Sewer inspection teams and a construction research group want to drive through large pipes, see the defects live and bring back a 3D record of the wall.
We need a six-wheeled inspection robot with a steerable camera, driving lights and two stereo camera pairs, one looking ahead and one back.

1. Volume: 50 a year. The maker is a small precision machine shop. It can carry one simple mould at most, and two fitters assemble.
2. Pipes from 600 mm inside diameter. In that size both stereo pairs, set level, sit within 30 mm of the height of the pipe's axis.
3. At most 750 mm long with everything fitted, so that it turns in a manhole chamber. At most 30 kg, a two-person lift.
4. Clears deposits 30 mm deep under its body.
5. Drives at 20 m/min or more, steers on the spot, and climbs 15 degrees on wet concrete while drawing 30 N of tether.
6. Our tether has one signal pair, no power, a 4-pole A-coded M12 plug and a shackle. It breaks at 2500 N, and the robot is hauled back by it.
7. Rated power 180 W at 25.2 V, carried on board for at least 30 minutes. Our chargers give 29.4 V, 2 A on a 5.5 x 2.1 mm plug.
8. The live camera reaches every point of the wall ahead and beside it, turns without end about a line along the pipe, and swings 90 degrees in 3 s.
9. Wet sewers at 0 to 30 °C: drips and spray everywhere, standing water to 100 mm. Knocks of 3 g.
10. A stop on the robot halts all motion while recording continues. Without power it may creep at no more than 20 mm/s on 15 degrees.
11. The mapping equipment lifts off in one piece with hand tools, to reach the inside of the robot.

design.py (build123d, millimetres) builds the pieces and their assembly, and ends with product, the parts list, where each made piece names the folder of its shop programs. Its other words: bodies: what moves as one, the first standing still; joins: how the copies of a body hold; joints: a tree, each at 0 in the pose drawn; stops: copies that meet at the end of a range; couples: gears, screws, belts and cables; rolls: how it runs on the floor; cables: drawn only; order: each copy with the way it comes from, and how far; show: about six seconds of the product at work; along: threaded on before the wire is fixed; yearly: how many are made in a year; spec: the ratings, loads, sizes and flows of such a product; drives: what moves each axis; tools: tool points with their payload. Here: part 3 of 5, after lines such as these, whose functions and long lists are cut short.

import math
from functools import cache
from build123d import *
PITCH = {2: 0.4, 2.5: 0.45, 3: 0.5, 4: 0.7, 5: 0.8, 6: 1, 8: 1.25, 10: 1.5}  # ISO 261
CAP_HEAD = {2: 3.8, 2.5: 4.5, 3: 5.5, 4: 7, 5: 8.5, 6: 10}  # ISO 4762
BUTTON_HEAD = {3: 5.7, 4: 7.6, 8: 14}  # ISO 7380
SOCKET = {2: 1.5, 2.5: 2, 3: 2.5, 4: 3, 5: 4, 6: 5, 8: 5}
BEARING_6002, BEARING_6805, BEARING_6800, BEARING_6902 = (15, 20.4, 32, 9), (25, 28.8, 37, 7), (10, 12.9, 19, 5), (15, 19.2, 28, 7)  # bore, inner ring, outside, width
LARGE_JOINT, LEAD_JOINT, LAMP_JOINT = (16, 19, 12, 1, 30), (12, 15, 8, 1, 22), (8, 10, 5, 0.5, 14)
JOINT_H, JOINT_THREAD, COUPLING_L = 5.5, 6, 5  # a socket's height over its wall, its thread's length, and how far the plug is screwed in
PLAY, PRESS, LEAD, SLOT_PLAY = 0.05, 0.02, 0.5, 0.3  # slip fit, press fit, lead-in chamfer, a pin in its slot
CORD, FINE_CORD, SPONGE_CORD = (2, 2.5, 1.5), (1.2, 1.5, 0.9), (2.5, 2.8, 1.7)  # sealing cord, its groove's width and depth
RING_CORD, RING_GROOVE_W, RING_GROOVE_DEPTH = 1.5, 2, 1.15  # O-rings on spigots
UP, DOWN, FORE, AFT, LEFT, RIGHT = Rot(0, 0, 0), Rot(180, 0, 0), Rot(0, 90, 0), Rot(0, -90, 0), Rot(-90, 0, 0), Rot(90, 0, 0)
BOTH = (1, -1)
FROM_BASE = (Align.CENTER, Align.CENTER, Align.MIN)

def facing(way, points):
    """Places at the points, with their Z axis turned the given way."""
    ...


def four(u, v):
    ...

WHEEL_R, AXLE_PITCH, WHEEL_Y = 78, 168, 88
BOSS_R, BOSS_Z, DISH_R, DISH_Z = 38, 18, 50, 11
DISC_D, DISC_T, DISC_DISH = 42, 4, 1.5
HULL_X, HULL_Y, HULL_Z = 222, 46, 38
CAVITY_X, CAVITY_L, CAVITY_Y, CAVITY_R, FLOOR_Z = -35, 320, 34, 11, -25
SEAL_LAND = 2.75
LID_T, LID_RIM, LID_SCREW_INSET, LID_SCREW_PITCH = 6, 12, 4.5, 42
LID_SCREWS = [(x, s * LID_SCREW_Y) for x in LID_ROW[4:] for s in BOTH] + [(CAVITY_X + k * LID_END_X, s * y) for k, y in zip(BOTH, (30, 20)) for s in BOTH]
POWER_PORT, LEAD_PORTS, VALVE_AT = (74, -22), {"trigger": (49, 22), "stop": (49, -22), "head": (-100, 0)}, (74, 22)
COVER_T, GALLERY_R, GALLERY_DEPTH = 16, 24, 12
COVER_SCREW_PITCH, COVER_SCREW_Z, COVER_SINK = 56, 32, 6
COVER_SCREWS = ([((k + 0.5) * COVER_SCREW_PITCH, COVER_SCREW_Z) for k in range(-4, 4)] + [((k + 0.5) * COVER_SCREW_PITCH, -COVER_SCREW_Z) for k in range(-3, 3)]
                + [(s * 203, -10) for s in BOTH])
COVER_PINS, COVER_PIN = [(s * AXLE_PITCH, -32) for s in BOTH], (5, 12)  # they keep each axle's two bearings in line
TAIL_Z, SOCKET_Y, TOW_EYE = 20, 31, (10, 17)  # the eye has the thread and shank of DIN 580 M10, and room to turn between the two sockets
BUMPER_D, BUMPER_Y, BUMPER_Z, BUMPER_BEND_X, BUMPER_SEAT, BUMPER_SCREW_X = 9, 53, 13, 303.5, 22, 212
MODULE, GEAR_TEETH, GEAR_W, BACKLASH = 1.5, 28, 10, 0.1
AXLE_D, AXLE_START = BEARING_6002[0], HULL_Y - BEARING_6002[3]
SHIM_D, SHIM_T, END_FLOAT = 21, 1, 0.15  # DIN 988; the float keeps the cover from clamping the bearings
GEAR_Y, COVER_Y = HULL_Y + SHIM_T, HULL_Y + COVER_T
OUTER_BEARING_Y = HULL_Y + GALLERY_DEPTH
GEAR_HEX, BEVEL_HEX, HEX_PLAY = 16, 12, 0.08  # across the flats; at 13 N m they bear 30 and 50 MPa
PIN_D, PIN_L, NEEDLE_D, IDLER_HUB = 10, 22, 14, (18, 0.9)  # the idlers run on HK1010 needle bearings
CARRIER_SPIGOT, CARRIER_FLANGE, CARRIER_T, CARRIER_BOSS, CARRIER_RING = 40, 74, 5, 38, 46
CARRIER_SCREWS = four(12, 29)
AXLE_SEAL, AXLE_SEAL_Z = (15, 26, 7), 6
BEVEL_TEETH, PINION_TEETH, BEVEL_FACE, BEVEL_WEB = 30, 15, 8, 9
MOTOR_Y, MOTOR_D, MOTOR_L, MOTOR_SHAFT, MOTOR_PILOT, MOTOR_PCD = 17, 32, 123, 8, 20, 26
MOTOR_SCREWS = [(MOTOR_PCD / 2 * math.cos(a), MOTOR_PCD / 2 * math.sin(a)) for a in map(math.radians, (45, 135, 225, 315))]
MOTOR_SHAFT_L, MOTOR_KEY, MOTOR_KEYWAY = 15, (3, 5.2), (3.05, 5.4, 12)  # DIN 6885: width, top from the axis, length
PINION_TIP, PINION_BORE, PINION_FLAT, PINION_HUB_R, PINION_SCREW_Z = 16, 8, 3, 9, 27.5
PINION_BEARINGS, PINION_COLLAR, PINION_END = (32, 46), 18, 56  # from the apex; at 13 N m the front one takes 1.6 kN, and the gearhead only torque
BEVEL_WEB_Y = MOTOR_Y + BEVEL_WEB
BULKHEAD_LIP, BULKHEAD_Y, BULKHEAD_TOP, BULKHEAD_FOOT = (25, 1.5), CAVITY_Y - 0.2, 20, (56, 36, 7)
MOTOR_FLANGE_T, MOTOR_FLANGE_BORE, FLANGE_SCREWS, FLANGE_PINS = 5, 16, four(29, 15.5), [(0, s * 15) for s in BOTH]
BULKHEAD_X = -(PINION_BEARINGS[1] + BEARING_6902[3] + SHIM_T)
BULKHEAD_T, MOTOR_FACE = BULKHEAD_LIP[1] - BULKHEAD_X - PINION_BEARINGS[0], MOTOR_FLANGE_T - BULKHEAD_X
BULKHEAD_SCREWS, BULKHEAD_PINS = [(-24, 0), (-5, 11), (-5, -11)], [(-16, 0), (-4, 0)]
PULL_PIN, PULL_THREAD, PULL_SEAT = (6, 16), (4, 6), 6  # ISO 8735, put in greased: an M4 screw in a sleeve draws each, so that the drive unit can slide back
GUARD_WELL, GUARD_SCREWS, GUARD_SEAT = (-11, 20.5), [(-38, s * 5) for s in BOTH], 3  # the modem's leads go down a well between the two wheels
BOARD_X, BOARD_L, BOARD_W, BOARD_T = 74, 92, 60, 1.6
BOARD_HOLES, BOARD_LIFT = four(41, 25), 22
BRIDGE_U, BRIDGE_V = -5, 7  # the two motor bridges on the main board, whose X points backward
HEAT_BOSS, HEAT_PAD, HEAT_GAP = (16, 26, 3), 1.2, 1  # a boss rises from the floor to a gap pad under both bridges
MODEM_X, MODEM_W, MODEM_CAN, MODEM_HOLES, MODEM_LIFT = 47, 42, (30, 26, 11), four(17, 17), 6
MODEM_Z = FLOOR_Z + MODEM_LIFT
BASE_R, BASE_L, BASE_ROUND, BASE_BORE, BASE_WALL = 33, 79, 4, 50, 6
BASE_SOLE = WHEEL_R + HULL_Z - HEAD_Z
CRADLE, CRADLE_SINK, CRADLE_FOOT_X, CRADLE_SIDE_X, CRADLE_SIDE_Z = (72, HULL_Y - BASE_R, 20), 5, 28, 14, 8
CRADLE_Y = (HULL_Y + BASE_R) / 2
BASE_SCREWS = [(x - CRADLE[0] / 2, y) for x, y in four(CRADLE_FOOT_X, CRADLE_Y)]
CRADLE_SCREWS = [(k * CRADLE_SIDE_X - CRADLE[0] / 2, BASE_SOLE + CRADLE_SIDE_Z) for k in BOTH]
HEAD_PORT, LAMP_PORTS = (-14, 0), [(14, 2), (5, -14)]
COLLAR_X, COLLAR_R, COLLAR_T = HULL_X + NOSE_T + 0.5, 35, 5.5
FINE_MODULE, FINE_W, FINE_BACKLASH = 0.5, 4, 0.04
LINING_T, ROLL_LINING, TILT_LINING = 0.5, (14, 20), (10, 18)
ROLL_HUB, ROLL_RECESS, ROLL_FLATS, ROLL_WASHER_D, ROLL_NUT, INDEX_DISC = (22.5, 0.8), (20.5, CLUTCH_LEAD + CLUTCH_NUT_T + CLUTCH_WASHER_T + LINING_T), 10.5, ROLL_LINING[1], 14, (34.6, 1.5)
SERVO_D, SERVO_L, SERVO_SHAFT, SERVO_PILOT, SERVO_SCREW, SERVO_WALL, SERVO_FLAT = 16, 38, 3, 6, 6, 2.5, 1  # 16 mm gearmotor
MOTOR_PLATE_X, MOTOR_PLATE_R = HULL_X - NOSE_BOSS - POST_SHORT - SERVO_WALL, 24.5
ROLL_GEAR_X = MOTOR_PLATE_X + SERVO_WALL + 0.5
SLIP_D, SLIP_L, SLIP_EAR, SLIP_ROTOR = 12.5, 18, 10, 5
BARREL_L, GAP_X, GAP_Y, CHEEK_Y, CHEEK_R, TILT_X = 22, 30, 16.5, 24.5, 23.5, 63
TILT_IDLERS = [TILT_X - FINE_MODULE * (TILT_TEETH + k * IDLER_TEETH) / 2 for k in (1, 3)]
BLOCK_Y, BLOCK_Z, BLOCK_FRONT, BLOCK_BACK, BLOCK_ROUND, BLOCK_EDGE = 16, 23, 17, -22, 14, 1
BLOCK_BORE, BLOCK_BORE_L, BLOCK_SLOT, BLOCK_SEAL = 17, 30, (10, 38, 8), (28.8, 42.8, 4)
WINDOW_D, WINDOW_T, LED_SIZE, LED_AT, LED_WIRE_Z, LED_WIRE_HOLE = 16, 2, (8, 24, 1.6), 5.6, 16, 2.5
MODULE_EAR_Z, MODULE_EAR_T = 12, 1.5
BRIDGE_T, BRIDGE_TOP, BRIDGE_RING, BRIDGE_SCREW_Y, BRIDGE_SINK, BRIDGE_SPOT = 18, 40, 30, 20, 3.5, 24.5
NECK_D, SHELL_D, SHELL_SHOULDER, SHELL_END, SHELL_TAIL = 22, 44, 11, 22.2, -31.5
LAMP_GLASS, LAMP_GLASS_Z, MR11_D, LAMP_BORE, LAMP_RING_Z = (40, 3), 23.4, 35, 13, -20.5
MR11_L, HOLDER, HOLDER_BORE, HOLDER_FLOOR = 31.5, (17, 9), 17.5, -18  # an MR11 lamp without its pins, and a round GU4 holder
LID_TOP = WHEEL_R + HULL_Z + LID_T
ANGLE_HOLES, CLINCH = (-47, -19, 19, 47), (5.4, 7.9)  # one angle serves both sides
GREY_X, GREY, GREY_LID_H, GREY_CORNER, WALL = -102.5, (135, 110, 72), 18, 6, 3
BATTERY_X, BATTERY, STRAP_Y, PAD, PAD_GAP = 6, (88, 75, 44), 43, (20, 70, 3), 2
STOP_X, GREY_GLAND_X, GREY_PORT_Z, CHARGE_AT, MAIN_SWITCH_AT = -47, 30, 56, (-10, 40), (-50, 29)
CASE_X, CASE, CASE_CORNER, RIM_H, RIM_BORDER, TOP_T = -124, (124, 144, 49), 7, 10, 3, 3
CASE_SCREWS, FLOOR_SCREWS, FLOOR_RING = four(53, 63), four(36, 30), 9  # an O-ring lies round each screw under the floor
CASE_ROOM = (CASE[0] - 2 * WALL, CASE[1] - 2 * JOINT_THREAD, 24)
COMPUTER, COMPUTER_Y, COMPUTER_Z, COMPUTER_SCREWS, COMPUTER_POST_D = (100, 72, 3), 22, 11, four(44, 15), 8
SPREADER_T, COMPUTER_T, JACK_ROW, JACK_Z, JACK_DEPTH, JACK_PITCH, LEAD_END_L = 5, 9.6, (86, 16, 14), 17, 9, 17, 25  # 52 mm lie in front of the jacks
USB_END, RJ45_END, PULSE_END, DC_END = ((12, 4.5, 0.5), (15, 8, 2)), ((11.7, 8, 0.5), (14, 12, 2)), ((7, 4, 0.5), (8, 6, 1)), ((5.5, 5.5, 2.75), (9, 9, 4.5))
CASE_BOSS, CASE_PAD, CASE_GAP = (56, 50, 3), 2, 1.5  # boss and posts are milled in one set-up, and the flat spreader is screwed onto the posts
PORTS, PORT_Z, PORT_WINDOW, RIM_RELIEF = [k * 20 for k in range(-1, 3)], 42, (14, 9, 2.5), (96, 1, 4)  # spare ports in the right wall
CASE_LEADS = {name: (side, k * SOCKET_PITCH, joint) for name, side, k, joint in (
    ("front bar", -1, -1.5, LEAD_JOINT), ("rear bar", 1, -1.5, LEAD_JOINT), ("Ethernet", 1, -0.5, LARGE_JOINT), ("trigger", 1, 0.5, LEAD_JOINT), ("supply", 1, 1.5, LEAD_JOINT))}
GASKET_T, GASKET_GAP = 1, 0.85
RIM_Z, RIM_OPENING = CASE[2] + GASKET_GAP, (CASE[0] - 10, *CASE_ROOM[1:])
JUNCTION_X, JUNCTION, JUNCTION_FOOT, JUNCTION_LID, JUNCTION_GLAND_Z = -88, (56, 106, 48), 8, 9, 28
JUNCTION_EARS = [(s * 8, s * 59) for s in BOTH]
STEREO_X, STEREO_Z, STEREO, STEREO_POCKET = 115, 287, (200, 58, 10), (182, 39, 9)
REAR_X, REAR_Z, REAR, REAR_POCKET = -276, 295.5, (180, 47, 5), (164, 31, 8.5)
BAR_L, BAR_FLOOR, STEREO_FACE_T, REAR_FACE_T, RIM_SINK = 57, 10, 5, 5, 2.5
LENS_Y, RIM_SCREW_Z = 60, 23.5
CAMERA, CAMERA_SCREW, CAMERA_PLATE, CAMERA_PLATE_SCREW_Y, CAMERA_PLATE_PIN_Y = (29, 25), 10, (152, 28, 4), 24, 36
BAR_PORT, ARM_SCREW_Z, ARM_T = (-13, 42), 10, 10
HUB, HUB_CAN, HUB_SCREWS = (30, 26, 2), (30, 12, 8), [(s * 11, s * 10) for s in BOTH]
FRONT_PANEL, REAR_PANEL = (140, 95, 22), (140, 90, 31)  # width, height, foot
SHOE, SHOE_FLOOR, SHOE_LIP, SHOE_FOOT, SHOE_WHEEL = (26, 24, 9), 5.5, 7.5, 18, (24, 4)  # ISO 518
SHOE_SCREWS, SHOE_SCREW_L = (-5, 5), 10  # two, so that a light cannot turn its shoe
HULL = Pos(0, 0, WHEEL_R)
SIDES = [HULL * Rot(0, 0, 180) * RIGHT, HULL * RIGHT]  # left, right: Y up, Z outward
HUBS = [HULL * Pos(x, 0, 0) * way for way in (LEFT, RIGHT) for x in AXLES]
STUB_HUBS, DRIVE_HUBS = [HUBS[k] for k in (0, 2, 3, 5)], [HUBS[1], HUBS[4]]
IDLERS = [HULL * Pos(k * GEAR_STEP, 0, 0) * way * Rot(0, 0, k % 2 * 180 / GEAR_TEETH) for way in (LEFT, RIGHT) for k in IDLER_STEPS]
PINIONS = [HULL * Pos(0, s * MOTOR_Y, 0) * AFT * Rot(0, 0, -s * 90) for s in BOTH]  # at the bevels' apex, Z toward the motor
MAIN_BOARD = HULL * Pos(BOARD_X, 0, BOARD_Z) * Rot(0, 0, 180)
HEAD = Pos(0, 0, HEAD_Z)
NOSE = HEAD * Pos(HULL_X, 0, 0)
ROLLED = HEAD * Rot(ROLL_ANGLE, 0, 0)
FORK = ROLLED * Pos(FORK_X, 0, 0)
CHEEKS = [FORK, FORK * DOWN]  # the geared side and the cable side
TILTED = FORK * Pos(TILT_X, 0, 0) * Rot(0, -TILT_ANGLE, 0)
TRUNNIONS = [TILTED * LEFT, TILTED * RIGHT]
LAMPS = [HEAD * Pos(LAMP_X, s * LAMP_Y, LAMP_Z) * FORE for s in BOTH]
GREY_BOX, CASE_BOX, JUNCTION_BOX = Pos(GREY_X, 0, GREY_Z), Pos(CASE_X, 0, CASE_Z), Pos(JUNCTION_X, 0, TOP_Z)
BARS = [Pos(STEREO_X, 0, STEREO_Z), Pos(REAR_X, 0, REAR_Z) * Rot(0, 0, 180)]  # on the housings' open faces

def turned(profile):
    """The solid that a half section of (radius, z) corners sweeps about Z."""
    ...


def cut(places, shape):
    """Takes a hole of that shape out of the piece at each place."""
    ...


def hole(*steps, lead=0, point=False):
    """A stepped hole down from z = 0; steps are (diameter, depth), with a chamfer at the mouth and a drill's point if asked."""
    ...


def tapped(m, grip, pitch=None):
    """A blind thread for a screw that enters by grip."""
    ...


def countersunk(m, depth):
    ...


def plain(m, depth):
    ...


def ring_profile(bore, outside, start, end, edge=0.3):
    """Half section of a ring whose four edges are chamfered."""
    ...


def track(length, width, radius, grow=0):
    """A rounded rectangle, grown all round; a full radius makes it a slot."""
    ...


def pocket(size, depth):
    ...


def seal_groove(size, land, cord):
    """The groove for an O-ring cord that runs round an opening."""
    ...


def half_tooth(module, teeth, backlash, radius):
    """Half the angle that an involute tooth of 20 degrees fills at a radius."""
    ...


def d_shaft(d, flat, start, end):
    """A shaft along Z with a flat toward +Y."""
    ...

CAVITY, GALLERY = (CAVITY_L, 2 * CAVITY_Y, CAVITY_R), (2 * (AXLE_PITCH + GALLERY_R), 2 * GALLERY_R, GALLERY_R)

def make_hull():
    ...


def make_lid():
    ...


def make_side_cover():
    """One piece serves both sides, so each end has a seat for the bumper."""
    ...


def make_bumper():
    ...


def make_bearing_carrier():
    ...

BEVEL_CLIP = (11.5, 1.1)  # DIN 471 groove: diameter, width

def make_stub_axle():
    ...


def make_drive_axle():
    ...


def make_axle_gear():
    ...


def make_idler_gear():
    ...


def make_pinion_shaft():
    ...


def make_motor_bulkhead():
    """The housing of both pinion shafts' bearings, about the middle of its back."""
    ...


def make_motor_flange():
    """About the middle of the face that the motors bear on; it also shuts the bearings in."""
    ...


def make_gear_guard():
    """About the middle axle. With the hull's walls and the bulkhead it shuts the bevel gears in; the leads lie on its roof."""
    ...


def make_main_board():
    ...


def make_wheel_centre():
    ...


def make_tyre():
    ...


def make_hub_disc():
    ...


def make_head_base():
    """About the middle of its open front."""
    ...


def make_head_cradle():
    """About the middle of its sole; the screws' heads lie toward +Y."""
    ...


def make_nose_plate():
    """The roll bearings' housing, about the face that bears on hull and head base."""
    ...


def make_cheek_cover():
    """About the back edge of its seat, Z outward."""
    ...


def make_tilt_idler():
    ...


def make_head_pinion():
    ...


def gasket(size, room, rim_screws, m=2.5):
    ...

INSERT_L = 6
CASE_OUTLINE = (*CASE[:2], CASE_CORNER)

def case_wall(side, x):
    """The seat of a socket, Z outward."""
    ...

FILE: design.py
def make_computer_case():
    """It is the computer's heat sink: with rim and top it sheds 0.6 W/K in still air, and runs 26 K warm."""
    with BuildPart() as piece:
        extrude(track(*CASE_OUTLINE), CASE[2])
        cut([Pos(0, 0, CASE[2])], pocket(CASE_ROOM, CASE[2] - WALL))
        extrude(Pos(0, COMPUTER_Y) * track(*CASE_BOSS), COMPUTER_Z - CASE_GAP)
        with Locations(*[(x, COMPUTER_Y + y) for x, y in COMPUTER_SCREWS]):
            Cylinder(COMPUTER_POST_D / 2, COMPUTER_Z, align=FROM_BASE)
        cut([Pos(x, COMPUTER_Y + y, COMPUTER_Z) for x, y in COMPUTER_SCREWS], tapped(3, 6.5))
        cut([Pos(x, y, CASE[2]) for x, y in CASE_SCREWS], tapped(3, 5.5))
        cut(facing(DOWN, FLOOR_SCREWS), plain(3, WALL))
        cut(facing(DOWN, FLOOR_SCREWS), seal_groove((FLOOR_RING, FLOOR_RING, FLOOR_RING / 2), 0, CORD))
        cut(facing(RIGHT, [(x, -CASE[1] / 2, PORT_Z) for x in PORTS]), pocket(PORT_WINDOW, 2 * JOINT_THREAD))
        for side, x, joint in CASE_LEADS.values():
            cut([case_wall(side, x)], hole((joint[0], 2 * JOINT_THREAD)))
    return piece.part


def make_case_gasket():
    return gasket(CASE_OUTLINE, RIM_OPENING, CASE_SCREWS, 3)


def make_case_rim():
    with BuildPart() as piece:
        extrude(track(*CASE_OUTLINE), RIM_H)
        chamfer(piece.edges().group_by(Axis.Z)[-1], 0.8)
        extrude(Pos(0, 0, RIM_H) * track(*CASE_OUTLINE, -RIM_BORDER), -TOP_T, mode=Mode.SUBTRACT)
        cut([Pos(0, 0, RIM_H)], pocket(RIM_OPENING, RIM_H))
        cut([Pos(0, s * (CASE[1] / 2 - RIM_RELIEF[1] + 5), 0) * DOWN for s in BOTH], pocket((RIM_RELIEF[0], 10, 4), RIM_RELIEF[2]))
        cut([Pos(x, y, RIM_H) for x, y in CASE_SCREWS], plain(3, RIM_H))
    return piece.part


def make_case_top():
    with BuildPart() as piece:
        extrude(track(*CASE_OUTLINE, -RIM_BORDER - 0.3), TOP_T)
        cut([Pos(x, y, TOP_T) for x, y in CASE_SCREWS], plain(3, TOP_T))
        cut([Pos(JUNCTION_X - CASE_X + x, y, TOP_T) for x, y in JUNCTION_EARS], hole((3, TOP_T)))
    return piece.part


# ================================================================ standard parts
def socketed(profile, key, top, depth):
    with BuildPart() as piece:
        add(turned(profile))
        with BuildSketch(Plane.XY.offset(top)):
            RegularPolygon(key / 2, 6, major_radius=False)
        extrude(amount=-depth, mode=Mode.SUBTRACT)
    return piece.part


def shank(m, length):
    return [(0, -length), (0.39 * m, -length), (m / 2, 0.12 * m - length)]

@cache
def make_cap_screw(m, length):
    r = CAP_HEAD[m] / 2
    return socketed([*shank(m, length), (m / 2, 0), (r, 0), (r, 0.9 * m), (r - 0.1 * m, m), (0, m)], SOCKET[m], m, 0.55 * m)


@cache
def make_button_screw(m, length):
    r, top = BUTTON_HEAD[m] / 2, 0.55 * m
    with BuildPart() as piece:
        with BuildSketch(Plane.XZ):
            with BuildLine():
                Polyline((0.4 * m, top), (0, top), *shank(m, length), (m / 2, 0), (r, 0), (r, 0.15 * top))
                RadiusArc((r, 0.15 * top), (0.4 * m, top), -1.1 * m)
            make_face()
        revolve(axis=Axis.Z)
        with BuildSketch(Plane.XY.offset(top)):
            RegularPolygon(0.31 * m, 6, major_radius=False)
        extrude(amount=-0.35 * m, mode=Mode.SUBTRACT)
    return piece.part


@cache
def make_countersunk_screw(m, length):
    return socketed([*shank(m, length), (m / 2, -0.62 * m), (1.12 * m, 0), (0, 0)], 0.64 * m, 0, 0.4 * m)


@cache
def make_set_screw(m, length):
    return socketed([*shank(m, length), (m / 2, 0), (0, 0)], m / 2, 0, 0.5 * m)


def hexagon(flats, height, bore=0):
    with BuildPart() as piece:
        with BuildSketch():
            RegularPolygon(flats / 2, 6, major_radius=False)
            if bore:
                Circle(bore / 2, mode=Mode.SUBTRACT)
        extrude(amount=height)
    return piece.part


def make_hex_bolt():
    with BuildPart() as piece:
        add(hexagon(10, 4))
        add(turned([*shank(6, 16), (3, 0), (0, 0)]))
    return piece.part


def make_clinch_nut():
    return turned([(2, -0.9), (CLINCH[0] / 2, -0.9), (CLINCH[0] / 2, 0), (CLINCH[1] / 2, 0), (CLINCH[1] / 2, 2), (2, 2)])


@cache
def make_ring(bore, outside, width):
    """Washers, shims and plain discs of glass."""
    return turned([(bore / 2, 0), (outside / 2, 0), (outside / 2, width), (bore / 2, width)])


@cache
def make_insert():
    return turned([(1.5, 0), (1.5, -INSERT_L), (2, -INSERT_L), (2, 0)])


def make_disc_spring(spring):
    """At its free height, so that it is drawn into both faces; the outer edge lies on z = 0."""
    bore, outside, thickness, free, fitted = spring
    low, high = (fitted - free) / 2, (fitted + free) / 2
    return turned([(bore / 2, high - thickness), (outside / 2, low), (outside / 2, low + thickness), (bore / 2, high)])


def make_dowel(d, length):
    return turned([(0, 0), (0.4 * d, 0), (d / 2, 0.1 * d), (d / 2, length - 0.1 * d), (0.4 * d, length), (0, length)])


def make_pull_pin():
    """Its flat lets the air out of the blind hole, and is left off"""
    with BuildPart() as piece:
        add(make_dowel(*PULL_PIN))
        cut([Pos(0, 0, PULL_PIN[1])], hole(PULL_THREAD, (3.3, 10), point=True))
    return piece.part


@cache
def make_inner_ring(bearing):
    return turned(ring_profile(bearing[0], bearing[1], 0, bearing[3]))


@cache
def make_outer_ring(bearing, flange=None):
    with BuildPart() as piece:
        add(turned(ring_profile(bearing[1] + 0.4, bearing[2], 0, bearing[3])))
        if flange:
            with Locations((0, 0, bearing[3] - flange[1])):
                add(make_ring(bearing[2] - 1, *flange))
    return piece.part


@cache
def make_lip_seal(shaft, outside, width):
    """A sprung lip that is drawn a little into its shaft; it holds what presses from +Z."""
    a, b = shaft / 2, outside / 2
    return turned([(a + 1.6, 0), (b - 0.3, 0), (b, 0.3), (b, width), (b - 1, width), (b - 1, 1.2), (a + 1.6, 1.2), (a + 1.6, 0.85 * width), (a + 0.4, 0.85 * width), (a - 0.15, 0.65 * width), (a + 0.5, 0.3 * width)])


@cache
def make_o_ring(bore, cord):
    with BuildPart() as piece:
        Torus((bore + cord) / 2, cord / 2)
    return piece.part


def make_cord(size, land, cord):
    """An O-ring as it lies in its groove, about the sealed face."""
    path = (Pos(0, 0, -cord[2] / 2) * track(*size, land)).wire()
    with BuildPart() as piece:
        with BuildSketch(Plane(path @ 0, z_dir=path % 0)):
            Circle(cord[0] / 2)
        sweep(path=path)
    return piece.part


def make_circlip(bore, outside, width, gap):
    with BuildPart() as piece:
        add(make_ring(bore, outside, width))
        Box(outside, gap, 2 * width, align=(Align.MIN, Align.CENTER, Align.CENTER), mode=Mode.SUBTRACT)
    return piece.part


@cache
def make_standoff(m, length, stud):
    with BuildPart() as piece:
        add(hexagon(m + 2.5, length))
        add(turned([*shank(m, stud), (m / 2, 0), (0, 0)]))
        cut([Pos(0, 0, length)], hole((m, min(length - 0.8, 7))))
    return piece.part


@cache
def make_gland(m, bore, flats, height, thread=8):
    r = flats / 2 + 0.9
    with BuildPart() as piece:
        add(hexagon(flats, 3.5))
        add(turned([(0, -thread), (m / 2, -thread), (m / 2, 5), (r, 5), (r, 0.78 * height), (0.72 * r, height), (0, height)]))
        cut([Pos(0, 0, height)], hole((bore, height + thread)))
    return piece.part


@cache
def make_socket(joint):
    """About the face that its O-ring seals on."""
    m, flats, coupling = joint[:3]
    with BuildPart() as piece:
        add(hexagon(flats, 3.5))
        add(turned([(0, -JOINT_THREAD), (m / 2, -JOINT_THREAD), (m / 2, JOINT_H), (0, JOINT_H)]))
        cut([Pos(0, 0, JOINT_H)], hole((coupling, COUPLING_L + 1)))
    return piece.part


@cache
def make_plug(joint):
    """About the shoulder of its coupling screw."""
    r, length = joint[2] / 2, joint[4]
    return turned([(0, -COUPLING_L), (r, -COUPLING_L), (r, 0), (r + 1.5, 0), (r + 1.5, 0.35 * length), (r + 1, 0.35 * length), (r + 1, 0.75 * length), (0.7 * r + 0.9, length), (0, length)])


@cache
def make_grommet():
    """It shuts a spare port of the computer case."""
    with BuildPart() as piece:
        extrude(track(*PORT_WINDOW, 1.5), 1)
        extrude(track(*PORT_WINDOW, 0.15), -JOINT_THREAD)
    return piece.part


def male(d, length, pitch=None):
    return {"male": True, "d": d, "pitch": pitch or PITCH[d], "from": [0, 0, 0], "to": [0, 0, -length]}


def female(d, at, length, pitch=None):
    """A thread that runs down from the point."""
    return {"male": False, "d": d, "pitch": pitch or PITCH[d], "from": list(at), "to": [at[0], at[1], at[2] - length]}


# ================================================================ bought units
def bevel_gear(teeth, mate, rim, hub_r, hub_end, web):
    """A straight bevel gear about its apex, Z toward its hub, with a tooth on +X."""
    cone = math.atan2(teeth, mate)
    far, virtual = MODULE * teeth / 2 / math.sin(cone), teeth / math.cos(cone)
    near = far - BEVEL_FACE

    def spot(reach, height):
        return reach * math.sin(cone) + height * math.cos(cone), reach * math.cos(cone) - height * math.sin(cone)

    def corner(k, side, height):
        r, z = spot(far, height)
        angle = 2 * math.pi * k / teeth + side * half_tooth(MODULE, virtual, 0.15, MODULE * virtual / 2 + height) / math.cos(cone)
        return r / z * math.cos(angle), r / z * math.sin(angle)

    heights = [h * MODULE for h in (-1.25, -0.5, 0, 0.5, 1.05)]
    outline = [corner(k, side, h) for k in range(teeth) for side in (-1, 1) for h in heights[::-side]]
    back = spot(far, -rim)
    with BuildPart() as piece:
        for z in (5, hub_end + 1):
            with BuildSketch(Plane.XY.offset(z)):
                Polygon(*[(x * z, y * z) for x, y in outline], align=None)
        loft(ruled=True)
        add(turned([(0, web), (spot(near, -1.5)[0], web), spot(near, MODULE * near / far), spot(far, MODULE), back, (hub_r, back[1]), (hub_r, hub_end), (0, hub_end)]), mode=Mode.INTERSECT)
    return piece.part


def make_bevel_wheel():
    hub_end = AXLE_START - MOTOR_Y
    with BuildPart() as piece:
        add(bevel_gear(BEVEL_TEETH, PINION_TEETH, 3.5, 10, hub_end, BEVEL_WEB))
        cut([Pos(0, 0, hub_end)], hole((BEVEL_HEX, hub_end), lead=LEAD))
        cut([UP], hexagon(BEVEL_HEX + 0.02, hub_end))
    return piece.part


def make_bevel_pinion():
    with BuildPart() as piece:
        add(bevel_gear(PINION_TEETH, BEVEL_TEETH, 2.4, PINION_HUB_R, PINION_BEARINGS[0], PINION_TIP))
        cut([UP], d_shaft(PINION_BORE + 0.02, PINION_FLAT + 0.01, 0, PINION_BEARINGS[0]))
        cut([Pos(0, 0, PINION_BEARINGS[0])], hole((PINION_BORE + 1, LEAD)))
        cut(facing(LEFT, [(0, PINION_HUB_R, PINION_SCREW_Z)]), hole((4, PINION_HUB_R)))
    return piece.part


def make_drive_motor():
    """Gearhead, motor and encoder; Z runs back from the gearhead's face."""
    r = MOTOR_D / 2
    with BuildPart() as piece:
        add(turned([(0, 6), (4.1, 6), (4.1, -2), (MOTOR_PILOT / 2, -2), (MOTOR_PILOT / 2, 0), (r, 0), (r, 48), (r - 1, 48), (r - 1, MOTOR_L - 12), (r - 2.5, MOTOR_L - 12), (r - 2.5, MOTOR_L), (0, MOTOR_L)]))
        cut(facing(DOWN, [(u, v, 0) for u, v in MOTOR_SCREWS]), hole((3, 7)))
    return piece.part


def make_drive_motor_shaft():
    with BuildPart() as piece:
        add(turned([(0, -MOTOR_SHAFT_L), (MOTOR_SHAFT / 2 - 0.3, -MOTOR_SHAFT_L), (MOTOR_SHAFT / 2, 0.3 - MOTOR_SHAFT_L), (MOTOR_SHAFT / 2, 5.9), (0, 5.9)]))
        with Locations((0, 0, 0.5 - MOTOR_SHAFT_L)):
            Box(MOTOR_KEY[1], MOTOR_KEY[0], MOTOR_KEYWAY[2], align=(Align.MIN, Align.CENTER, Align.MIN))  # it is sold with its key
    return piece.part


def make_head_motor():
    with BuildPart() as piece:
        add(turned([(0, -SERVO_L), (SERVO_D / 2, -SERVO_L), (SERVO_D / 2, 0), (SERVO_PILOT / 2, 0), (SERVO_PILOT / 2, 1.5), (SERVO_SHAFT / 2 + 0.05, 1.5), (SERVO_SHAFT / 2 + 0.05, -4), (0, -4)]))
        cut([Pos(0, s * SERVO_SCREW, 0) for s in BOTH], hole((2, 4.5)))
    return piece.part


def make_head_motor_shaft():
    with BuildPart() as piece:
        add(turned([(0, -3.9), (SERVO_SHAFT / 2, -3.9), (SERVO_SHAFT / 2, SERVO_WALL + 0.5), (0, SERVO_WALL + 0.5)]))
        add(d_shaft(SERVO_SHAFT, SERVO_FLAT, SERVO_WALL + 0.5, SERVO_WALL + FINE_W + 0.5))
    return piece.part


SLIP_FLANGE_T, SLIP_NOSE = 2, 8


def make_slip_ring():
    """About the face of its flange, Z toward the rotor."""
    with BuildPart() as piece:
        add(turned([(0, -SLIP_L), (SLIP_D / 2, -SLIP_L), (SLIP_D / 2, SERVO_WALL), (2.6, SERVO_WALL), (2.6, -8), (0, -8)]))
        with BuildSketch():
            SlotCenterToCenter(2 * SLIP_EAR, 6, rotation=90)
            Circle(SLIP_D / 2 - 1, mode=Mode.SUBTRACT)
        extrude(amount=-SLIP_FLANGE_T)
        cut([Pos(0, s * SLIP_EAR, 0) for s in BOTH], plain(2, SLIP_FLANGE_T))
    return piece.part


def make_slip_ring_rotor():
    return turned([(0, -7.9), (SLIP_ROTOR / 2, -7.9), (SLIP_ROTOR / 2, SLIP_NOSE), (0, SLIP_NOSE)])


def make_index_switch(d, length):
    """About its sensing face."""
    return turned([(0, -length), (d / 2, -length), (d / 2, 0), (0, 0)])


def make_camera_module():
    """About the underside of its ears, Z along the line of sight."""
    with BuildPart() as piece:
        add(turned([(0, -4), (7.5, -4), (7.5, 6), (6, 6), (6, BLOCK_SLOT[2] + 4), (0, BLOCK_SLOT[2] + 4)]))
        extrude(track(2 * MODULE_EAR_Z + 5, 8, 2), MODULE_EAR_T)
        cut([Pos(s * MODULE_EAR_Z, 0, MODULE_EAR_T) for s in BOTH], plain(2, MODULE_EAR_T))
    return piece.part


def make_head_light():
    return pocket((LED_SIZE[1], LED_SIZE[0], 2.6), LED_SIZE[2])


MR11_FRONT = LAMP_GLASS_Z - 0.3
MR11_BASE = MR11_FRONT - MR11_L - HOLDER[1]


def make_spot_lamp():
    """An MR11 lamp with its faceted reflector, plugged into its holder."""
    r, front, neck = MR11_D / 2, MR11_FRONT, MR11_FRONT - MR11_L
    with BuildPart() as piece:
        add(turned([(0, MR11_BASE), (HOLDER[0] / 2, MR11_BASE), (HOLDER[0] / 2, neck), (7, neck), (7, 1), (13, 10), (r - 1.5, SHELL_END - 2), (r, SHELL_END - 2), (r, front), (0, front)]))
        with BuildSketch(Plane.XY.offset(9)):
            RegularPolygon(5, 18)
        with BuildSketch(Plane.XY.offset(front)):
            RegularPolygon(r - 1.5, 18)
        loft(ruled=True, mode=Mode.SUBTRACT)
        with Locations((0, 0, 9)):
            Cylinder(3, 5, align=FROM_BASE)
    return piece.part


def make_stereo_camera():
    with BuildPart() as piece:
        extrude(track(CAMERA[0], CAMERA[0], 2), CAMERA[1])
        add(turned([(0, CAMERA[1]), (9, CAMERA[1]), (9, CAMERA[1] + 7), (12, CAMERA[1] + 9), (12, CAMERA[1] + 15), (0, CAMERA[1] + 15)]))
        cut(facing(DOWN, [(s * CAMERA_SCREW, s * CAMERA_SCREW, 0) for s in BOTH]), hole((2.5, 6)))
    return piece.part


def make_camera_hub():
    with BuildPart() as piece:
        extrude(track(*HUB), BOARD_T)
        Box(*HUB_CAN, align=FROM_BASE)
        cut([Pos(u, v, BOARD_T) for u, v in HUB_SCREWS], hole((2.7, BOARD_T)))
    return piece.part


def make_modem():
    with BuildPart() as piece:
        extrude(track(MODEM_W, MODEM_W, 3), BOARD_T)
        Box(*MODEM_CAN, align=FROM_BASE)
        cut([Pos(x, y, BOARD_T) for x, y in MODEM_HOLES], hole((3.2, BOARD_T)))
    return piece.part


def make_fill_valve():
    with BuildPart() as piece:
        add(hexagon(11, 4))
        add(turned([(0, -8), (4, -8), (4, 8), (4.8, 8), (4.8, 17), (0, 17)]))
    return piece.part


def make_tow_eye():
    with BuildPart() as piece:
        add(turned([*shank(*TOW_EYE), (TOW_EYE[0] / 2, 0), (12.5, 0), (12.5, 4), (9, 9), (0, 9)]))
        with Locations(Pos(0, 0, 23.5) * RIGHT):
            Torus(17.5, 5)
    return piece.part


CLAMP_STUD, CLAMP_WASHER = 25, (6.4, 12, 1.6)
CLAMP_DISC = (6.6, 22, 2)


def make_star_knob():
    with BuildPart() as piece:
        add(turned([*shank(6, CLAMP_STUD), (3, 0), (9, 0), (9, 10), (13, 10), (13, 24), (23, 29), (25, 32), (25, 42), (22, 45), (8, 46), (0, 46)]))
        with PolarLocations(28.5, 7):
            Cylinder(8.5, 120, mode=Mode.SUBTRACT)
    return piece.part


def make_battery():
    with BuildPart() as piece:
        extrude(track(*BATTERY[:2], 4), BATTERY[2])
    return piece.part


STOP_BARREL = 26


def make_stop_switch():
    return turned([(0, -STOP_BARREL), (7, -STOP_BARREL), (7, -12), (8, -12), (8, 0), (11, 0), (11, 4), (6, 4), (6, 9), (14, 9), (14, 13), (10, 17), (0, 18)])


TOGGLE, TOGGLE_PITCH, TOGGLE_NUT = (16, 29, 20), 0.75, (15, 3)


def make_main_switch():
    """About the outer face of its wall."""
    with BuildPart() as piece:
        with Locations((0, 0, -WALL - TOGGLE[2])):
            Box(*TOGGLE, align=FROM_BASE)
        add(turned([(0, -WALL), (6, -WALL), (6, 6), (2, 6), (2.8, 20), (0, 21)]))
    return piece.part


CHARGE_BARREL = 13


def make_charge_socket():
    return turned([(0, -CHARGE_BARREL), (3.25, -CHARGE_BARREL), (3.25, -8), (4, -8), (4, 0), (6.5, 0), (6.5, 4), (5.5, 5), (0, 5)])


JACKS = {name: Pos((k - 2) * JACK_PITCH, -COMPUTER[1] / 2, JACK_Z) * RIGHT for k, name in enumerate(CASE_LEADS)}


def make_computer():
    """About the underside of its heat spreader; all jacks look to -Y."""
    with BuildPart() as piece:
        extrude(track(*COMPUTER), SPREADER_T)
        Box(30, 30, COMPUTER_T, align=FROM_BASE)
        with Locations(*COMPUTER_SCREWS):
            Cylinder(3, COMPUTER_T, align=FROM_BASE)
        extrude(Pos(0, 0, COMPUTER_T) * track(*COMPUTER), -BOARD_T)
        with Locations((0, 8, COMPUTER_T)):
            Box(68, 32, 6, align=FROM_BASE)
        with Locations((0, (JACK_ROW[1] - COMPUTER[1]) / 2, COMPUTER_T)):
            Box(*JACK_ROW, align=FROM_BASE)
        cut([Pos(x, y, COMPUTER_T) for x, y in COMPUTER_SCREWS], plain(3, COMPUTER_T))
        for at, (tongue, _) in zip(JACKS.values(), (USB_END, USB_END, RJ45_END, PULSE_END, DC_END)):
            cut([at], pocket(tongue, JACK_DEPTH + 0.5))
    return piece.part


@cache
def make_lead_end(tongue, grip):
    """A plug on the computer, about the mouth of its jack."""
    with BuildPart() as piece:
        extrude(track(*grip), LEAD_END_L)
        extrude(track(*tongue), -JACK_DEPTH)
        chamfer(piece.edges().group_by(Axis.Z)[0], 0.3)
    return piece.part


JUNCTION_SEAM, JUNCTION_EAR_T, JUNCTION_WALL = JUNCTION_FOOT + JUNCTION[2] - JUNCTION_LID, 3, 4
JUNCTION_ROOM, JUNCTION_FLOOR = (JUNCTION[0] - 2 * JUNCTION_WALL, JUNCTION[1] - 2 * JUNCTION_WALL, 2), JUNCTION_FOOT + 2.5
CATCH_L, CATCH_W, CATCH_T, CATCH_BARB = 12, 10, 1.4, 0.6
STRIP, STRIP_SCREW_Y, STRIP_EAR_T = (40, 22, 22), 15, 3
CONVERTER, CONVERTER_Y, JUNCTION_CORD, JUNCTION_LAND = (42, 24, 11), -32.5, (2, 2.2, 1.4), 1.7
JUNCTION_RIB, JUNCTION_FIELD, JUNCTION_PIPS, JUNCTION_RELIEF = (8, 0.5), (44, 86, 2), four(23, 48), 0.4


def corner_ribs(z):
    """The long walls stand a little proud at the corners."""
    width, proud = JUNCTION_RIB
    with BuildSketch(Plane.XY.offset(z)) as sketch:
        add(track(JUNCTION[0] + 2 * proud, JUNCTION[1], 2.5))
        Rectangle(2 * JUNCTION[0], JUNCTION[1] - 2 * width, mode=Mode.SUBTRACT)
        Rectangle(JUNCTION[0] - JUNCTION_WALL, 2 * JUNCTION[1], mode=Mode.SUBTRACT)
    return sketch.sketch


def make_terminal_box():
    with BuildPart() as piece:
        extrude(Pos(0, 0, JUNCTION_FOOT) * track(*JUNCTION[:2], 2.5), JUNCTION_SEAM - JUNCTION_FOOT)
        extrude(corner_ribs(JUNCTION_FOOT), JUNCTION_SEAM - JUNCTION_FOOT)
        cut([Pos(0, 0, JUNCTION_SEAM)], pocket(JUNCTION_ROOM, JUNCTION_SEAM - JUNCTION_FLOOR))
        for x, y in JUNCTION_EARS:
            extrude(Pos(math.copysign(14, x), math.copysign(57.5, y), JUNCTION_FOOT) * track(28, 13, 2), JUNCTION_EAR_T)
            cut([Pos(math.copysign(CASE_X + CASE_SCREWS[0][0] - JUNCTION_X, x), math.copysign(CASE_SCREWS[0][1] + 2, y), JUNCTION_FOOT + JUNCTION_EAR_T)], pocket((7, 11, 3), JUNCTION_EAR_T))
        cut([Pos(0, 0, JUNCTION_SEAM)], seal_groove(JUNCTION_ROOM, JUNCTION_LAND, JUNCTION_CORD))
        with Locations(*JUNCTION_EARS, *four(16, 40), *[(0, s * STRIP_SCREW_Y) for s in BOTH]):
            Cylinder(4, JUNCTION_FOOT, align=FROM_BASE)
        cut([Pos(0, s * STRIP_SCREW_Y, JUNCTION_FLOOR) for s in BOTH], hole((3, 8.5)))
        with Locations((0, 0, JUNCTION_SEAM - CATCH_L + 1.3)):
            Box(JUNCTION_ROOM[0] + 2, CATCH_W + 1, 3.6, mode=Mode.SUBTRACT)
        cut([Pos(x, y, JUNCTION_FOOT + JUNCTION_EAR_T) for x, y in JUNCTION_EARS], plain(3, JUNCTION_FOOT + JUNCTION_EAR_T))
        for s, across, along in zip(BOTH, (FORE, AFT), (LEFT, RIGHT)):
            for d, groove in ((20, (0, 1.5, 1)), (11, (0, 0.8, 0.4))):  # knock-outs of two sizes
                cut(facing(across, [(s * JUNCTION[0] / 2, k * 28, JUNCTION_GLAND_Z) for k in BOTH]), seal_groove((d, d, d / 2), 0, groove))
            cut(facing(along, [(0, s * JUNCTION[1] / 2, JUNCTION_GLAND_Z + 2)]), hole((20, JUNCTION_WALL)))
    return piece.part


def make_terminal_lid():
    with BuildPart() as piece:
        extrude(track(*JUNCTION[:2], 2.5), JUNCTION_LID)
        chamfer(piece.edges().group_by(Axis.Z)[0] + piece.edges().group_by(Axis.Z)[-1], 0.8)
        extrude(corner_ribs(0.8), JUNCTION_LID - 1.6)
        cut([Pos(0, 0, JUNCTION_LID)], pocket(JUNCTION_FIELD, JUNCTION_RELIEF))
        cut([Pos(x, y, JUNCTION_LID) for x, y in JUNCTION_PIPS], hole((4, JUNCTION_RELIEF)))
        cut([DOWN], pocket(JUNCTION_ROOM, JUNCTION_LID - 2.5))
        edge = JUNCTION_ROOM[0] / 2 - 0.1
        with BuildSketch(Plane.XZ):
            Polygon((edge, JUNCTION_LID - 2), (edge - CATCH_T, JUNCTION_LID - 2), (edge - CATCH_T, -CATCH_L), (edge, -CATCH_L), (edge + CATCH_BARB, 3 - CATCH_L), (edge, 3 - CATCH_L), align=None)
            mirror(about=Plane.YZ)
        extrude(amount=CATCH_W / 2, both=True)
    return piece.part


def make_terminal_strip():
    with BuildPart() as piece:
        Box(*STRIP, align=FROM_BASE)
        Box(10, 2 * STRIP_SCREW_Y + 8, STRIP_EAR_T, align=FROM_BASE)
        cut([Pos(0, s * STRIP_SCREW_Y, STRIP_EAR_T) for s in BOTH], plain(3, STRIP_EAR_T))
        cut([Pos(k * 6.5 - 16.25, s * 6, STRIP[2]) for k in range(6) for s in BOTH], hole((4, 3)))
    return piece.part


def make_converter():
    with BuildPart() as piece:
        extrude(track(*CONVERTER[:2], 2), CONVERTER[2])
    return piece.part


PANEL_FACE, PANEL_BODY, PANEL_BACK, PANEL_RIM = 15, -7, -25, 5
LIGHT_JACK, LIGHT_PLUG_SLANT, LIGHT_PLUG_ELBOW, LIGHT_PLUG_L = Pos(PANEL_BACK, -54, 38) * AFT, 30, 10, 44
LIGHT_PLUG_TAIL = Pos(0, 0, LIGHT_PLUG_ELBOW) * Rot(0, LIGHT_PLUG_SLANT - 90, 0)


def panel_plane(panel, x):
    return Plane.YZ.offset(x).shift_origin((x, 0, panel[2] + panel[1] / 2))


def make_led_panel(panel):
    """A photographic light on its own foot, about the sole of the shoe; X is the way it shines."""
    width, height, foot = panel
    with BuildPart() as piece:
        extrude(panel_plane(panel, PANEL_FACE) * track(width, height, 13), PANEL_BODY - PANEL_FACE)
        fillet(piece.edges().group_by(Axis.X)[0], 6)
        fillet(piece.edges().group_by(Axis.X)[-1], 1.5)
        with BuildPart() as back:
            extrude(panel_plane(panel, PANEL_BODY) * track(width - 16, height - 14, 8), PANEL_BACK - PANEL_BODY)
            fillet(back.edges().group_by(Axis.X)[0], 2.5)
        cut([panel_plane(panel, PANEL_FACE).location], pocket((width - 2 * PANEL_RIM, height - 2 * PANEL_RIM, 9), 3))
        rear = panel_plane(panel, PANEL_BACK).location * Rot(0, 180, 0)
        cut([rear * Pos(-9, 0)], pocket((74, 40, 1), 6))  # battery seat
        cut([rear * Pos(-36, 0, -6)], pocket((11, 8, 0.5), 1.5))
        with Locations(rear * Pos(-37.5, 0, -7.5)):
            Box(8, 5, 2.5, align=FROM_BASE)  # its catch
        with Locations(*[rear * Pos(u, s * 19, -2) for u in (-38, -6) for s in BOTH]):
            Box(9, 2, 1.5, align=FROM_BASE)  # its claws
        with Locations(*[rear * Pos(25, s * 15.5, -3) * FORE for s in BOTH]):
            Cylinder(1.2, 6)  # its contact pins
        cut([rear * Pos(32, 0)], pocket((0.8, height - 22, 0.2), 0.6))
        cut([rear * Pos(-54, 0), rear * Pos(51, -8)], pocket((7, 15, 3), 1.5))  # latch and switch
        with Locations(rear * Pos(-54, 0, -1.5), rear * Pos(51, -5, -1.5)):
            Box(4, 6, 3, align=FROM_BASE)
        with Locations(rear * Pos(49, 18)):
            add(turned([(0, 0), (10, 0), (10, 5), (9, 6), (0, 6)]))  # dimmer
        cut(facing(RIGHT, [((PANEL_BODY + PANEL_BACK) / 2 + 1, 8 - width / 2, foot + height / 2)]), hole((14, 0.8)))
        cut([Pos(PANEL_BODY + 4, s * (6 + 5 * k), foot + height) for s in BOTH for k in range(9)], pocket((10, 2, 0.5), 4))  # vents
        wheel = SHOE[2] + SHOE_WHEEL[1]
        extrude(Pos(0, 0, SHOE_LIP) * track(SHOE_FOOT, SHOE_FOOT, 1), -1.8)
        add(turned([(0, SHOE_LIP), (4, SHOE_LIP), (4, SHOE[2]), (SHOE_WHEEL[0] / 2, SHOE[2]), (SHOE_WHEEL[0] / 2, wheel), (0, wheel)]))  # the wheel clamps the shoe's lips
        with Locations((0, 0, wheel)):
            Box(13, 18, foot - wheel, align=FROM_BASE)
        with Locations(Pos(0, 0, (foot + wheel) / 2) * RIGHT):
            Cylinder(4, 26, align=FROM_BASE)
    return piece.part


def make_front_panel():
    with BuildPart() as piece:
        add(make_led_panel(FRONT_PANEL))
        cut([LIGHT_JACK], pocket(DC_END[0], JACK_DEPTH + 0.5))
    return piece.part


def make_light_plug():
    """About the mouth of its jack; the grip hangs down behind the panel."""
    tongue, (_, _, r) = DC_END
    with BuildPart() as piece:
        extrude(track(*tongue), -JACK_DEPTH)
        Cylinder(r + 1, LIGHT_PLUG_ELBOW + r + 3, align=FROM_BASE)
        chamfer(piece.edges().group_by(Axis.Z)[0], 0.3)
        with Locations(LIGHT_PLUG_TAIL):
            add(turned([(0, 0), (r, 0), (r, 0.7 * LIGHT_PLUG_L), (r / 2, LIGHT_PLUG_L), (0, LIGHT_PLUG_L)]))
    return piece.part


def make_cold_shoe():
    """ISO 518; the foot slides in from +X."""
    with BuildPart() as piece:
        extrude(track(*SHOE[:2], 2), SHOE[2])
        with BuildSketch(Plane.YZ.offset(-SHOE_FOOT / 2 - 0.3)):
            with Locations((0, SHOE_FLOOR)):
                Rectangle(SHOE_FOOT + 0.6, SHOE_LIP - SHOE_FLOOR, align=(Align.CENTER, Align.MIN))
                Rectangle(12.5, SHOE[2], align=(Align.CENTER, Align.MIN))
        extrude(amount=SHOE[0], mode=Mode.SUBTRACT)
        cut([Pos(x, 0, SHOE_FLOOR) for x in SHOE_SCREWS], countersunk(3, SHOE_FLOOR))
    return piece.part


def make_diffuser(panel):
    with BuildPart() as piece:
        extrude(panel_plane(panel, PANEL_FACE - 3) * track(panel[0] - 2 * PANEL_RIM, panel[1] - 2 * PANEL_RIM, 9, -0.1), 2.5)
    return piece.part


# ================================================================ where the copies stand
def on(frames, *places):
    """Every place in every frame."""
    return [frame * place for frame in frames for place in places]


def lift(z):
    return Pos(0, 0, z)


COVERS = on(SIDES, lift(HULL_Y))
CARRIERS = on(HUBS, lift(COVER_Y))
WHEELS = on(HUBS, lift(WHEEL_Y))
MOTORS = on(PINIONS, lift(MOTOR_FACE))
MOTOR_SHAFTS = [at * Rot(0, 0, teeth * 360 / PINION_TEETH) for at, teeth in zip(PINIONS, (0, PINION_TEETH // 2))]  # both set screws look up
CHEEK_COVERS = on(CHEEKS, Pos(0, CHEEK_Y, 0) * LEFT)
ROLL_SHAFT = ROLLED * Pos(COLLAR_X, 0, 0) * FORE
ROLL_GEAR = ROLLED * Pos(ROLL_GEAR_X, 0, 0) * FORE
SLIP_RING = HEAD * Pos(MOTOR_PLATE_X, 0, 0) * FORE
FRONT_PLATE = TILTED * Pos(BLOCK_FRONT, 0, 0)
CAMERA_MODULE = TILTED * Pos(BLOCK_FRONT - BLOCK_SLOT[2], 0, 0) * FORE
TILT_IDLER_AT = on([FORK], *facing(LEFT, [(x, CHEEK_Y, 0) for x in TILT_IDLERS]))
TAIL_CAPS = on(LAMPS, lift(-BRIDGE_T) * DOWN)
BAR_FACES = on(BARS, Pos(GASKET_GAP, 0, 0) * Plane.YZ.location)
BAR_FLOORS = on(BARS, Pos(BAR_FLOOR - BAR_L, 0, 0) * Plane.YZ.location)
PORT_RINGS = on(BAR_FACES[:1], *[Pos(s * LENS_Y, 0) for s in BOTH])
STOP_SWITCH, GREY_GLAND = on([GREY_BOX], *facing(LEFT, [(x, GREY[1] / 2, GREY_PORT_Z) for x in (STOP_X, GREY_GLAND_X)]))
CHARGE_SOCKET = GREY_BOX * Pos(-GREY[0] / 2, *CHARGE_AT) * AFT
JUNCTION_GLANDS = [JUNCTION_BOX * Pos(0, s * JUNCTION[1] / 2, JUNCTION_GLAND_Z + 2) * way for s, way in zip(BOTH, (LEFT, RIGHT))]
OUTSIDE = list(zip(BOTH, (LEFT, RIGHT)))
MAIN_SWITCH = GREY_BOX * Pos(MAIN_SWITCH_AT[0], GREY[1] / 2, MAIN_SWITCH_AT[1]) * LEFT
CASE_SOCKETS = {name: CASE_BOX * case_wall(side, x) for name, (side, x, _) in CASE_LEADS.items()}
COMPUTER_SEAT = CASE_BOX * Pos(0, COMPUTER_Y, COMPUTER_Z)
POWER_SOCKET, LID_SOCKETS = Pos(*POWER_PORT, LID_TOP), {name: Pos(x, y, LID_TOP) for name, (x, y) in LEAD_PORTS.items()}
TETHER_SOCKET, PAYLOAD_SOCKET = (HULL * Pos(-HULL_X, s * SOCKET_Y, TAIL_Z) * AFT for s in BOTH)
HEAD_SOCKET, *LAMP_SOCKETS = (NOSE * Pos(-BASE_L, *at) * AFT for at in (HEAD_PORT, *LAMP_PORTS))
BAR_SOCKETS = [at * Pos(*BAR_PORT, -size[1] / 2) * DOWN for at, size in zip(BARS, (STEREO, REAR))]
BAR_LEAD_ENDS, TRIGGER_LEAD_ENDS = [*BAR_SOCKETS, CASE_SOCKETS["front bar"], CASE_SOCKETS["rear bar"]], [LID_SOCKETS["trigger"], CASE_SOCKETS["trigger"]]

INDEX_Z, TILT_CLUTCH = FINE_W + ROLL_HUB[1] + LINING_T, TRUNNIONS[0] * lift(CHEEK_Y)
INDEX_FACE = SERVO_WALL + INDEX_Z  # from the motor plate's back


def spigot_ring(d):
    """The O-ring for a groove in a spigot of that diameter."""
    return make_o_ring(d - 2 * RING_GROOVE_DEPTH - 0.3, RING_CORD)


if __name__ == "__main__":
    stub_axle, drive_axle, carrier, axle_gear, idler_gear = make_stub_axle(), make_drive_axle(), make_bearing_carrier(), make_axle_gear(), make_idler_gear()
    wheel_centre, tyre, hub_disc, side_cover, cheek_cover = make_wheel_centre(), make_tyre(), make_hub_disc(), make_side_cover(), make_cheek_cover()
    bevel_wheel, bevel_pinion, drive_motor, head_motor, head_pinion, tilt_idler = make_bevel_wheel(), make_bevel_pinion(), make_drive_motor(), make_head_motor(), make_head_pinion(), make_tilt_idler()
    assembly = Compound(children=[
        HULL * make_hull(),  # Hull-1
        HULL * Pos(CAVITY_X, 0, HULL_Z) * make_lid(),  # Lid-1
        HULL * Pos(CAVITY_X, 0, HULL_Z) * make_cord(CAVITY, SEAL_LAND, CORD),  # Lid seal-1
        *[HULL * Pos(x, y, HULL_Z + LID_T) * make_button_screw(4, 12) for x, y in LID_SCREWS],  # Lid screw
        POWER_SOCKET * make_socket(LARGE_JOINT),  # Power socket-1
        POWER_SOCKET * lift(JOINT_H) * make_plug(LARGE_JOINT),  # Power plug-1
        LID_SOCKETS["head"] * make_socket(LEAD_JOINT),  # Lid socket-1
        LID_SOCKETS["head"] * lift(JOINT_H) * make_plug(LEAD_JOINT),  # Lid plug-1
        LID_SOCKETS["stop"] * make_socket(LEAD_JOINT),  # Stop socket-1
        LID_SOCKETS["stop"] * lift(JOINT_H) * make_plug(LEAD_JOINT),  # Stop plug-1
        *[at * make_socket(LEAD_JOINT) for at in TRIGGER_LEAD_ENDS],  # Trigger socket
        *[at * lift(JOINT_H) * make_plug(LEAD_JOINT) for at in TRIGGER_LEAD_ENDS],  # Trigger plug
        Pos(*VALVE_AT, LID_TOP) * make_fill_valve(),  # Fill valve-1
        *[at * make_dowel(*COVER_PIN) for at in on(COVERS, *[Pos(x, y, -COVER_PIN[1] / 2) for x, y in COVER_PINS])],  # Cover pin
        *[at * side_cover for at in COVERS],  # Side cover
        *[at * DOWN * make_cord(GALLERY, SEAL_LAND, CORD) for at in COVERS],  # Cover seal
        *[at * make_cap_screw(4, 16) for at in on(COVERS, *[Pos(x, y, COVER_T - COVER_SINK) for x, y in COVER_SCREWS])],  # Cover screw
        TETHER_SOCKET * make_socket(LARGE_JOINT),  # Tether socket-1
        PAYLOAD_SOCKET * make_socket(LARGE_JOINT),  # Payload socket-1
        PAYLOAD_SOCKET * lift(JOINT_H) * make_plug(LARGE_JOINT),  # Payload plug-1
        HULL * Pos(-HULL_X, 0, TAIL_Z) * AFT * make_tow_eye(),  # Tow eye-1
        HULL * Pos(BUMPER_BEND_X, 0, BUMPER_Z) * make_bumper(),  # Bumper-1
        *[HULL * Pos(BUMPER_SCREW_X, s * (BUMPER_Y + BUMPER_D / 2 + 4), BUMPER_Z) * way * make_set_screw(4, 4) for s, way in OUTSIDE],  # Bumper screw
        *[at * lift(AXLE_START) * stub_axle for at in STUB_HUBS],  # Stub axle
        *[at * lift(AXLE_START) * drive_axle for at in DRIVE_HUBS],  # Drive axle
        *[at * make_outer_ring(BEARING_6002) for at in on(HUBS, lift(AXLE_START), lift(OUTER_BEARING_Y))],  # Axle bearing
        *[at * make_inner_ring(BEARING_6002) for at in on(HUBS, lift(AXLE_START), lift(OUTER_BEARING_Y))],  # Axle bearing ring
        *[at * lift(HULL_Y) * make_ring(AXLE_D + 0.1, SHIM_D, SHIM_T) for at in HUBS],  # Shim
        *[at * lift(GEAR_Y) * axle_gear for at in HUBS],  # Axle gear
        *[at * lift(GEAR_Y) * idler_gear for at in IDLERS],  # Idler gear
        *[at * lift(GEAR_Y) * make_ring(PIN_D + 0.04, NEEDLE_D, GEAR_W) for at in IDLERS],  # Idler bearing
        *[at * lift(OUTER_BEARING_Y - 0.5 - PIN_L) * make_dowel(PIN_D, PIN_L) for at in IDLERS],  # Idler pin
        *[at * carrier for at in CARRIERS],  # Bearing carrier
        *[at * lift(-CORD[2] / 2) * make_o_ring(CARRIER_RING - CORD[0], CORD[0]) for at in CARRIERS],  # Carrier seal
        *[at * make_lip_seal(*AXLE_SEAL) for at in on(CARRIERS, *[lift(AXLE_SEAL_Z + AXLE_SEAL[2]) * way for way in (DOWN, UP)])],  # Axle seal
        *[at * make_cap_screw(4, 12) for at in on(CARRIERS, *[Pos(x, y, CARRIER_T) for x, y in CARRIER_SCREWS])],  # Carrier screw
        *[at * wheel_centre for at in WHEELS],  # Wheel centre
        *[at * tyre for at in WHEELS],  # Tyre
        *[at * lift(BOSS_Z) * hub_disc for at in WHEELS],  # Hub disc
        *[at * lift(BOSS_Z + DISC_T - DISC_DISH) * make_button_screw(8, 16) for at in WHEELS],  # Wheel screw
        *[at * lift(MOTOR_Y) * bevel_wheel for at in DRIVE_HUBS],  # Bevel wheel
        *[at * lift(BEVEL_WEB_Y - 1) * make_circlip(BEVEL_CLIP[0], 14.9, 1, 2) for at in DRIVE_HUBS],  # Bevel clip
        *[at * bevel_pinion for at in MOTOR_SHAFTS],  # Bevel pinion
        *[at * Pos(0, PINION_HUB_R, PINION_SCREW_Z) * LEFT * make_set_screw(4, PINION_HUB_R - PINION_FLAT) for at in MOTOR_SHAFTS],  # Pinion screw
        *[at * make_pinion_shaft() for at in MOTOR_SHAFTS],  # Pinion shaft
        *[at * make_outer_ring(BEARING_6902) for at in on(PINIONS, *map(lift, PINION_BEARINGS))],  # Pinion bearing
        *[at * make_inner_ring(BEARING_6902) for at in on(PINIONS, *map(lift, PINION_BEARINGS))],  # Pinion bearing ring
        *[at * lift(-BULKHEAD_X - SHIM_T) * make_ring(20, BEARING_6902[2] - 0.1, SHIM_T) for at in PINIONS],  # Pinion shim
        *[at * drive_motor for at in MOTORS],  # Drive motor
        *[at * lift(MOTOR_FACE) * make_drive_motor_shaft() for at in MOTOR_SHAFTS],  # Drive motor shaft
        *[at * make_countersunk_screw(3, 10) for at in on(MOTORS, *facing(DOWN, [(u, v, -MOTOR_FLANGE_T) for u, v in MOTOR_SCREWS]))],  # Motor screw
        HULL * Pos(-MOTOR_FACE, 0, 0) * make_motor_flange(),  # Motor flange-1
        *[HULL * Pos(BULKHEAD_X + 6, y, z) * AFT * make_dowel(3, 10) for y, z in FLANGE_PINS],  # Flange pin
        *[HULL * Pos(BULKHEAD_X + BULKHEAD_T, y, z) * FORE * make_cap_screw(3, 30) for y, z in FLANGE_SCREWS],  # Flange screw
        HULL * Pos(BULKHEAD_X, 0, 0) * make_motor_bulkhead(),  # Motor bulkhead-1
        *[HULL * Pos(x, y, FLOOR_Z + BULKHEAD_FOOT[2]) * make_cap_screw(4, 12) for x, y in BULKHEAD_SCREWS],  # Bulkhead screw
        *[HULL * Pos(x, y, FLOOR_Z - PULL_SEAT) * make_pull_pin() for x, y in BULKHEAD_PINS],  # Bulkhead pin
        HULL * make_gear_guard(),  # Gear guard-1
        *[HULL * Pos(x, y, BULKHEAD_TOP + GUARD_SEAT) * make_cap_screw(3, 8) for x, y in GUARD_SCREWS],  # Guard screw
        *[HULL * Pos(MODEM_X + x, y, FLOOR_Z) * make_standoff(3, MODEM_LIFT, 6) for x, y in MODEM_HOLES],  # Modem standoff
        HULL * Pos(MODEM_X, 0, MODEM_Z) * make_modem(),  # Modem-1
        *[HULL * Pos(MODEM_X + x, y, MODEM_Z + BOARD_T) * make_cap_screw(3, 6) for x, y in MODEM_HOLES],  # Modem screw
        *[MAIN_BOARD * Pos(x, y, -BOARD_LIFT) * make_standoff(3, BOARD_LIFT, 6) for x, y in BOARD_HOLES],  # Board standoff
        MAIN_BOARD * Pos(BRIDGE_U, 0, (HEAT_PAD - HEAT_GAP) / 2) * pocket(HEAT_BOSS, HEAT_PAD),  # Bridge pad-1
        MAIN_BOARD * make_main_board(),  # Main board-1
        *[MAIN_BOARD * Pos(x, y, BOARD_T) * make_cap_screw(3, 6) for x, y in BOARD_HOLES],  # Board screw
        NOSE * make_head_base(),  # Head base-1
        *[NOSE * Pos(-CRADLE[0] / 2, s * CRADLE_Y, BASE_SOLE) * Rot(0, 0, 90 - s * 90) * make_head_cradle() for s in BOTH],  # Head cradle
        *[NOSE * Pos(x, s * (HULL_Y - CRADLE_SINK), z) * way * make_cap_screw(4, 16) for s, way in OUTSIDE for x, z in CRADLE_SCREWS],  # Cradle screw
        *[NOSE * Pos(x, y, BASE_SOLE + CRADLE[2] - CRADLE_SINK) * make_cap_screw(4, 25) for x, y in BASE_SCREWS],  # Base screw
        HEAD_SOCKET * make_socket(LEAD_JOINT),  # Head socket-1
        HEAD_SOCKET * lift(JOINT_H) * make_plug(LEAD_JOINT),  # Head plug-1
        *[at * make_socket(LAMP_JOINT) for at in LAMP_SOCKETS],  # Lamp socket
        *[at * lift(JOINT_H) * make_plug(LAMP_JOINT) for at in LAMP_SOCKETS],  # Lamp plug
        NOSE * make_nose_plate(),  # Nose plate-1
